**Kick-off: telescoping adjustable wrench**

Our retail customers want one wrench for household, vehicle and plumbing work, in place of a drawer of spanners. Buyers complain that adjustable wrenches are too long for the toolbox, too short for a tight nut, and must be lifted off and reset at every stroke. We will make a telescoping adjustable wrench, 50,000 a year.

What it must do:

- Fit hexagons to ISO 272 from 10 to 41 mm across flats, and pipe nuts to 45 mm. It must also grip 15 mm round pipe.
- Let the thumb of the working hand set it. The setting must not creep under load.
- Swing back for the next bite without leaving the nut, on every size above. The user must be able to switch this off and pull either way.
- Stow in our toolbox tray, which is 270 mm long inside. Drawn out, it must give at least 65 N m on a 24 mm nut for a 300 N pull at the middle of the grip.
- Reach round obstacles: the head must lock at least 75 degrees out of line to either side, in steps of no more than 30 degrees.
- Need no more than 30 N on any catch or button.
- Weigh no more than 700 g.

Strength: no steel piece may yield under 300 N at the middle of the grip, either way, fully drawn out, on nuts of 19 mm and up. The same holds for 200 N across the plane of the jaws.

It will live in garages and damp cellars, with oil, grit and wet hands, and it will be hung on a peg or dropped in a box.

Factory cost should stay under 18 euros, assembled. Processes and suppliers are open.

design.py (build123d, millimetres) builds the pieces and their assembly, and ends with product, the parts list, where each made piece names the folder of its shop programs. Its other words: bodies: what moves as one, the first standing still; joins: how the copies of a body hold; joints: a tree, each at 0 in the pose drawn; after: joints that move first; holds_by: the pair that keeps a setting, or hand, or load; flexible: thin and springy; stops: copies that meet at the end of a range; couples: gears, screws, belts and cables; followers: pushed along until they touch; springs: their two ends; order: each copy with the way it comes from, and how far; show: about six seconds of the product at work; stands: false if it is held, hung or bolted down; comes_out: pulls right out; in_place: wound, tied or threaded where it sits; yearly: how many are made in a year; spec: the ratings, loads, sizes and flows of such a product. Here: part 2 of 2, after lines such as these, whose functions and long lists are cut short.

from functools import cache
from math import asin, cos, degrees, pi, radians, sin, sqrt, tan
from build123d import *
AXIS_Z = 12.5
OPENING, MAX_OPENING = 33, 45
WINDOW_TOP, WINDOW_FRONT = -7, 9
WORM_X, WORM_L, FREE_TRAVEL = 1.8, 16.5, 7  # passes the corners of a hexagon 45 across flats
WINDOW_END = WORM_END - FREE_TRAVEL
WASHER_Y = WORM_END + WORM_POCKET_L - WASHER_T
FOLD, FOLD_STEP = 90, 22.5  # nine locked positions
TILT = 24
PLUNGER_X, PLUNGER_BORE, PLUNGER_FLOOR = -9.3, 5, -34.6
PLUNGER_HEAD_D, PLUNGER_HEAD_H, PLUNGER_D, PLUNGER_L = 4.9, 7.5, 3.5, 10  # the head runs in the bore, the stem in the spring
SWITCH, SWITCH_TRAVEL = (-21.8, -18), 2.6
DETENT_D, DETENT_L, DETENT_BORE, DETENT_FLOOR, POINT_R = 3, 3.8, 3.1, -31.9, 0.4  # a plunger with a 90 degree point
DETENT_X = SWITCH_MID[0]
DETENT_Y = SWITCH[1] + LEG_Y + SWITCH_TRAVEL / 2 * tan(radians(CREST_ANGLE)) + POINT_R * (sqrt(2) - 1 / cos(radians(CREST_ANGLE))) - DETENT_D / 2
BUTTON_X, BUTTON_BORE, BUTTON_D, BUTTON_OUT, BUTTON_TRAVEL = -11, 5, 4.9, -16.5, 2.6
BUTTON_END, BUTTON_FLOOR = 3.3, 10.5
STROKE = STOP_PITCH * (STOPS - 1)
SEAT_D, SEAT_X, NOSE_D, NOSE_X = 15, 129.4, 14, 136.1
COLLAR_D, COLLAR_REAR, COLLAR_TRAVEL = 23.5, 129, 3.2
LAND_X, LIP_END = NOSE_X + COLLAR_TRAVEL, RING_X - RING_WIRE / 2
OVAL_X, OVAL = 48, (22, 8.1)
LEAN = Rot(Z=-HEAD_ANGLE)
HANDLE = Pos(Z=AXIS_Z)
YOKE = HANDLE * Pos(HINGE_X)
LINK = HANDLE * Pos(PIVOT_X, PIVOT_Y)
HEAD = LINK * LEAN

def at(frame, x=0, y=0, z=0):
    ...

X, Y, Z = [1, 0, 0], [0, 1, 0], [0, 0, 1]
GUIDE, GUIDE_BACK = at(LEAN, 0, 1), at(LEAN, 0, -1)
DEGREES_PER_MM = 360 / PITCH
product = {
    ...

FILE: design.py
    "stops": [{"joint": "collar", "at": 0, "between": ["Collar-1", "Snap ring-1"]},
              {"joint": "collar", "at": -COLLAR_TRAVEL, "between": ["Collar-1", "Tube-1"]},
              {"joint": "length", "at": 0, "between": ["Shaft-1", "Ball-2"]},
              {"joint": "length", "at": -STROKE, "between": ["Shaft-1", "Ball-2"]},
              {"joint": "release", "at": 0, "between": ["Lock button-1", "Hinge pawl-1"]},
              {"joint": "release", "at": BUTTON_TRAVEL, "between": ["Lock button-1", "Hinge pawl-1"]},
              {"joint": "mode", "at": 0, "between": ["Blocker-1", "Link-1"]},
              {"joint": "mode", "at": -SWITCH_TRAVEL, "between": ["Blocker-1", "Link-1"]},
              {"joint": "yield", "at": -FREE_TRAVEL, "between": ["Worm-1", "Head-1"]},
              {"joint": "ratchet", "at": 0, "between": ["Head-1", "Link-1"]},
              {"joint": "ratchet", "at": TILT, "between": ["Head-1", "Link-1"]},
              {"joint": "jaw", "at": OPENING, "between": ["Moving jaw-1", "Head-1"]}],
    "springs": [
        {"copy": "Collar spring-1", "from": ["handle", at(HANDLE, SEAT_X)], "to": ["collar", at(HANDLE, LAND_X)]},
        {"copy": "Button spring-1", "from": ["shaft", at(YOKE, BUTTON_X, BUTTON_FLOOR)], "to": ["lock button", at(YOKE, BUTTON_X, BUTTON_END)]},
        {"copy": "Switch spring-1", "from": ["link", at(LINK, DETENT_X, DETENT_FLOOR)], "to": ["detent", at(LINK, DETENT_X, DETENT_Y - DETENT_L)]},
        {"copy": "Link spring-1", "from": ["link", at(HEAD, PLUNGER_X, PLUNGER_FLOOR)], "to": ["plunger", at(HEAD, PLUNGER_X, WINDOW_TOP - PLUNGER_HEAD_H)]},
        {"copy": "Worm spring-1", "from": ["head", at(HEAD, WORM_X, WINDOW_END)], "to": ["washer", at(HEAD, WORM_X, WASHER_Y)]}],
    "order": [
        {"group": "head", "steps": [
            {"put": ["Head-1"]},
            {"put": ["Moving jaw-1"], "from": GUIDE_BACK, "travel": 50},
            {"group": "worm", "steps": [{"put": ["Worm-1"]}, {"put": ["Thrust washer-1"], "from": GUIDE_BACK, "travel": 10}, {"put": ["Worm spring-1"], "from": GUIDE_BACK, "travel": 10}]},
            {"put": ["@worm"], "path": [at(LEAN, -3), [0, 0, 20]]},
            {"put": ["Worm axle-1"], "from": GUIDE_BACK, "travel": 35}]},
        {"group": "link", "steps": [
            {"put": ["Link-1"]},
            {"put": ["Switch spring-1"], "from": Y, "travel": 35},
            {"put": ["Switch plunger-1"], "from": Y, "travel": 30},
            {"put": ["Blocker-1"], "from": Y, "travel": 30},
            {"put": ["Washer-1"], "from": [0, 0, -1], "travel": 5},
            {"put": ["Mode button-1"], "from": Z, "travel": 16},
            {"put": ["Link spring-1"], "from": GUIDE, "travel": 40},
            {"put": ["Link plunger-1"], "from": GUIDE, "travel": 30},
            {"put": ["@head"], "from": X, "travel": 30},
            {"put": ["Pivot rivet-1"], "from": Z, "travel": 18}]},
        {"group": "shaft", "steps": [
            {"put": ["Shaft-1"]},
            {"put": ["Tube-1"], "from": [-1, 0, 0], "travel": 85},
            {"put": ["Collar spring-1"], "from": X, "travel": 95},
            {"put": ["Ball-1"], "from": Z, "travel": 10},
            {"put": ["Ball-2"], "from": [0, 0, -1], "travel": 10},
            {"put": ["Collar-1"], "from": X, "travel": 95},
            {"put": ["Snap ring-1"], "from": X, "travel": 75},
            {"put": ["Yoke-1"], "from": X, "travel": 15},
            {"put": ["Spring pin-1"], "from": [0, 0, -1], "travel": 10},
            {"put": ["Button spring-1"], "from": [0, -1, 0], "travel": 25},
            {"put": ["Lock button-1"], "from": [0, -1, 0], "travel": 18},
            {"put": ["Hinge pawl-1"], "from": X, "travel": 20}]},
        {"group": "grip", "steps": [{"put": ["Grip core-1"]}, {"put": ["Grip skin-1"], "in_place": "poured"}]},  # injected over the core
        {"put": ["@shaft"]},
        {"put": ["@link"], "from": X, "travel": 16},
        {"put": ["Hinge screw-1"], "from": [0, -1, 0], "travel": 25},
        {"put": ["@grip"], "from": [-1, 0, 0], "travel": 82}],
    "show": [{"move": {"worm": -9 * DEGREES_PER_MM, "mode": -SWITCH_TRAVEL}, "seconds": 1.2},
             {"move": {"ratchet": TILT}, "seconds": 0.5}, {"move": {"yield": -3.7}, "seconds": 0.3},
             {"move": {"yield": 0}, "seconds": 0.3}, {"move": {"ratchet": 0}, "seconds": 0.5},
             {"move": {"release": BUTTON_TRAVEL, "collar": -COLLAR_TRAVEL}, "seconds": 0.3},
             {"move": {"fold": -FOLD, "length": -STROKE}, "seconds": 1.3}, {"move": {"fold": 0, "length": 0}, "seconds": 1.3},
             {"move": {"release": 0, "collar": 0}, "seconds": 0.3}],
    "stands": False,
    "spec": {"size": [315, None, None], "grams": 620,
             "work": [{"drive": "worm", "by": "finger", "out": "jaw", "travel": MAX_OPENING}],
             # 75 N m toward the moving jaw, the same backward with the ratchet locked, and a push across the jaws' plane
             "loads": [{"on": "Grip skin-1", "newtons": newtons, "way": way, "at": at(HANDLE, OVAL_X, *side)}
                       for newtons, way, side in ((300, [0, -1, 0], (15, 0)), (300, Y, (-15, 0)), (200, Z, (0, -AXIS_Z)))]}}
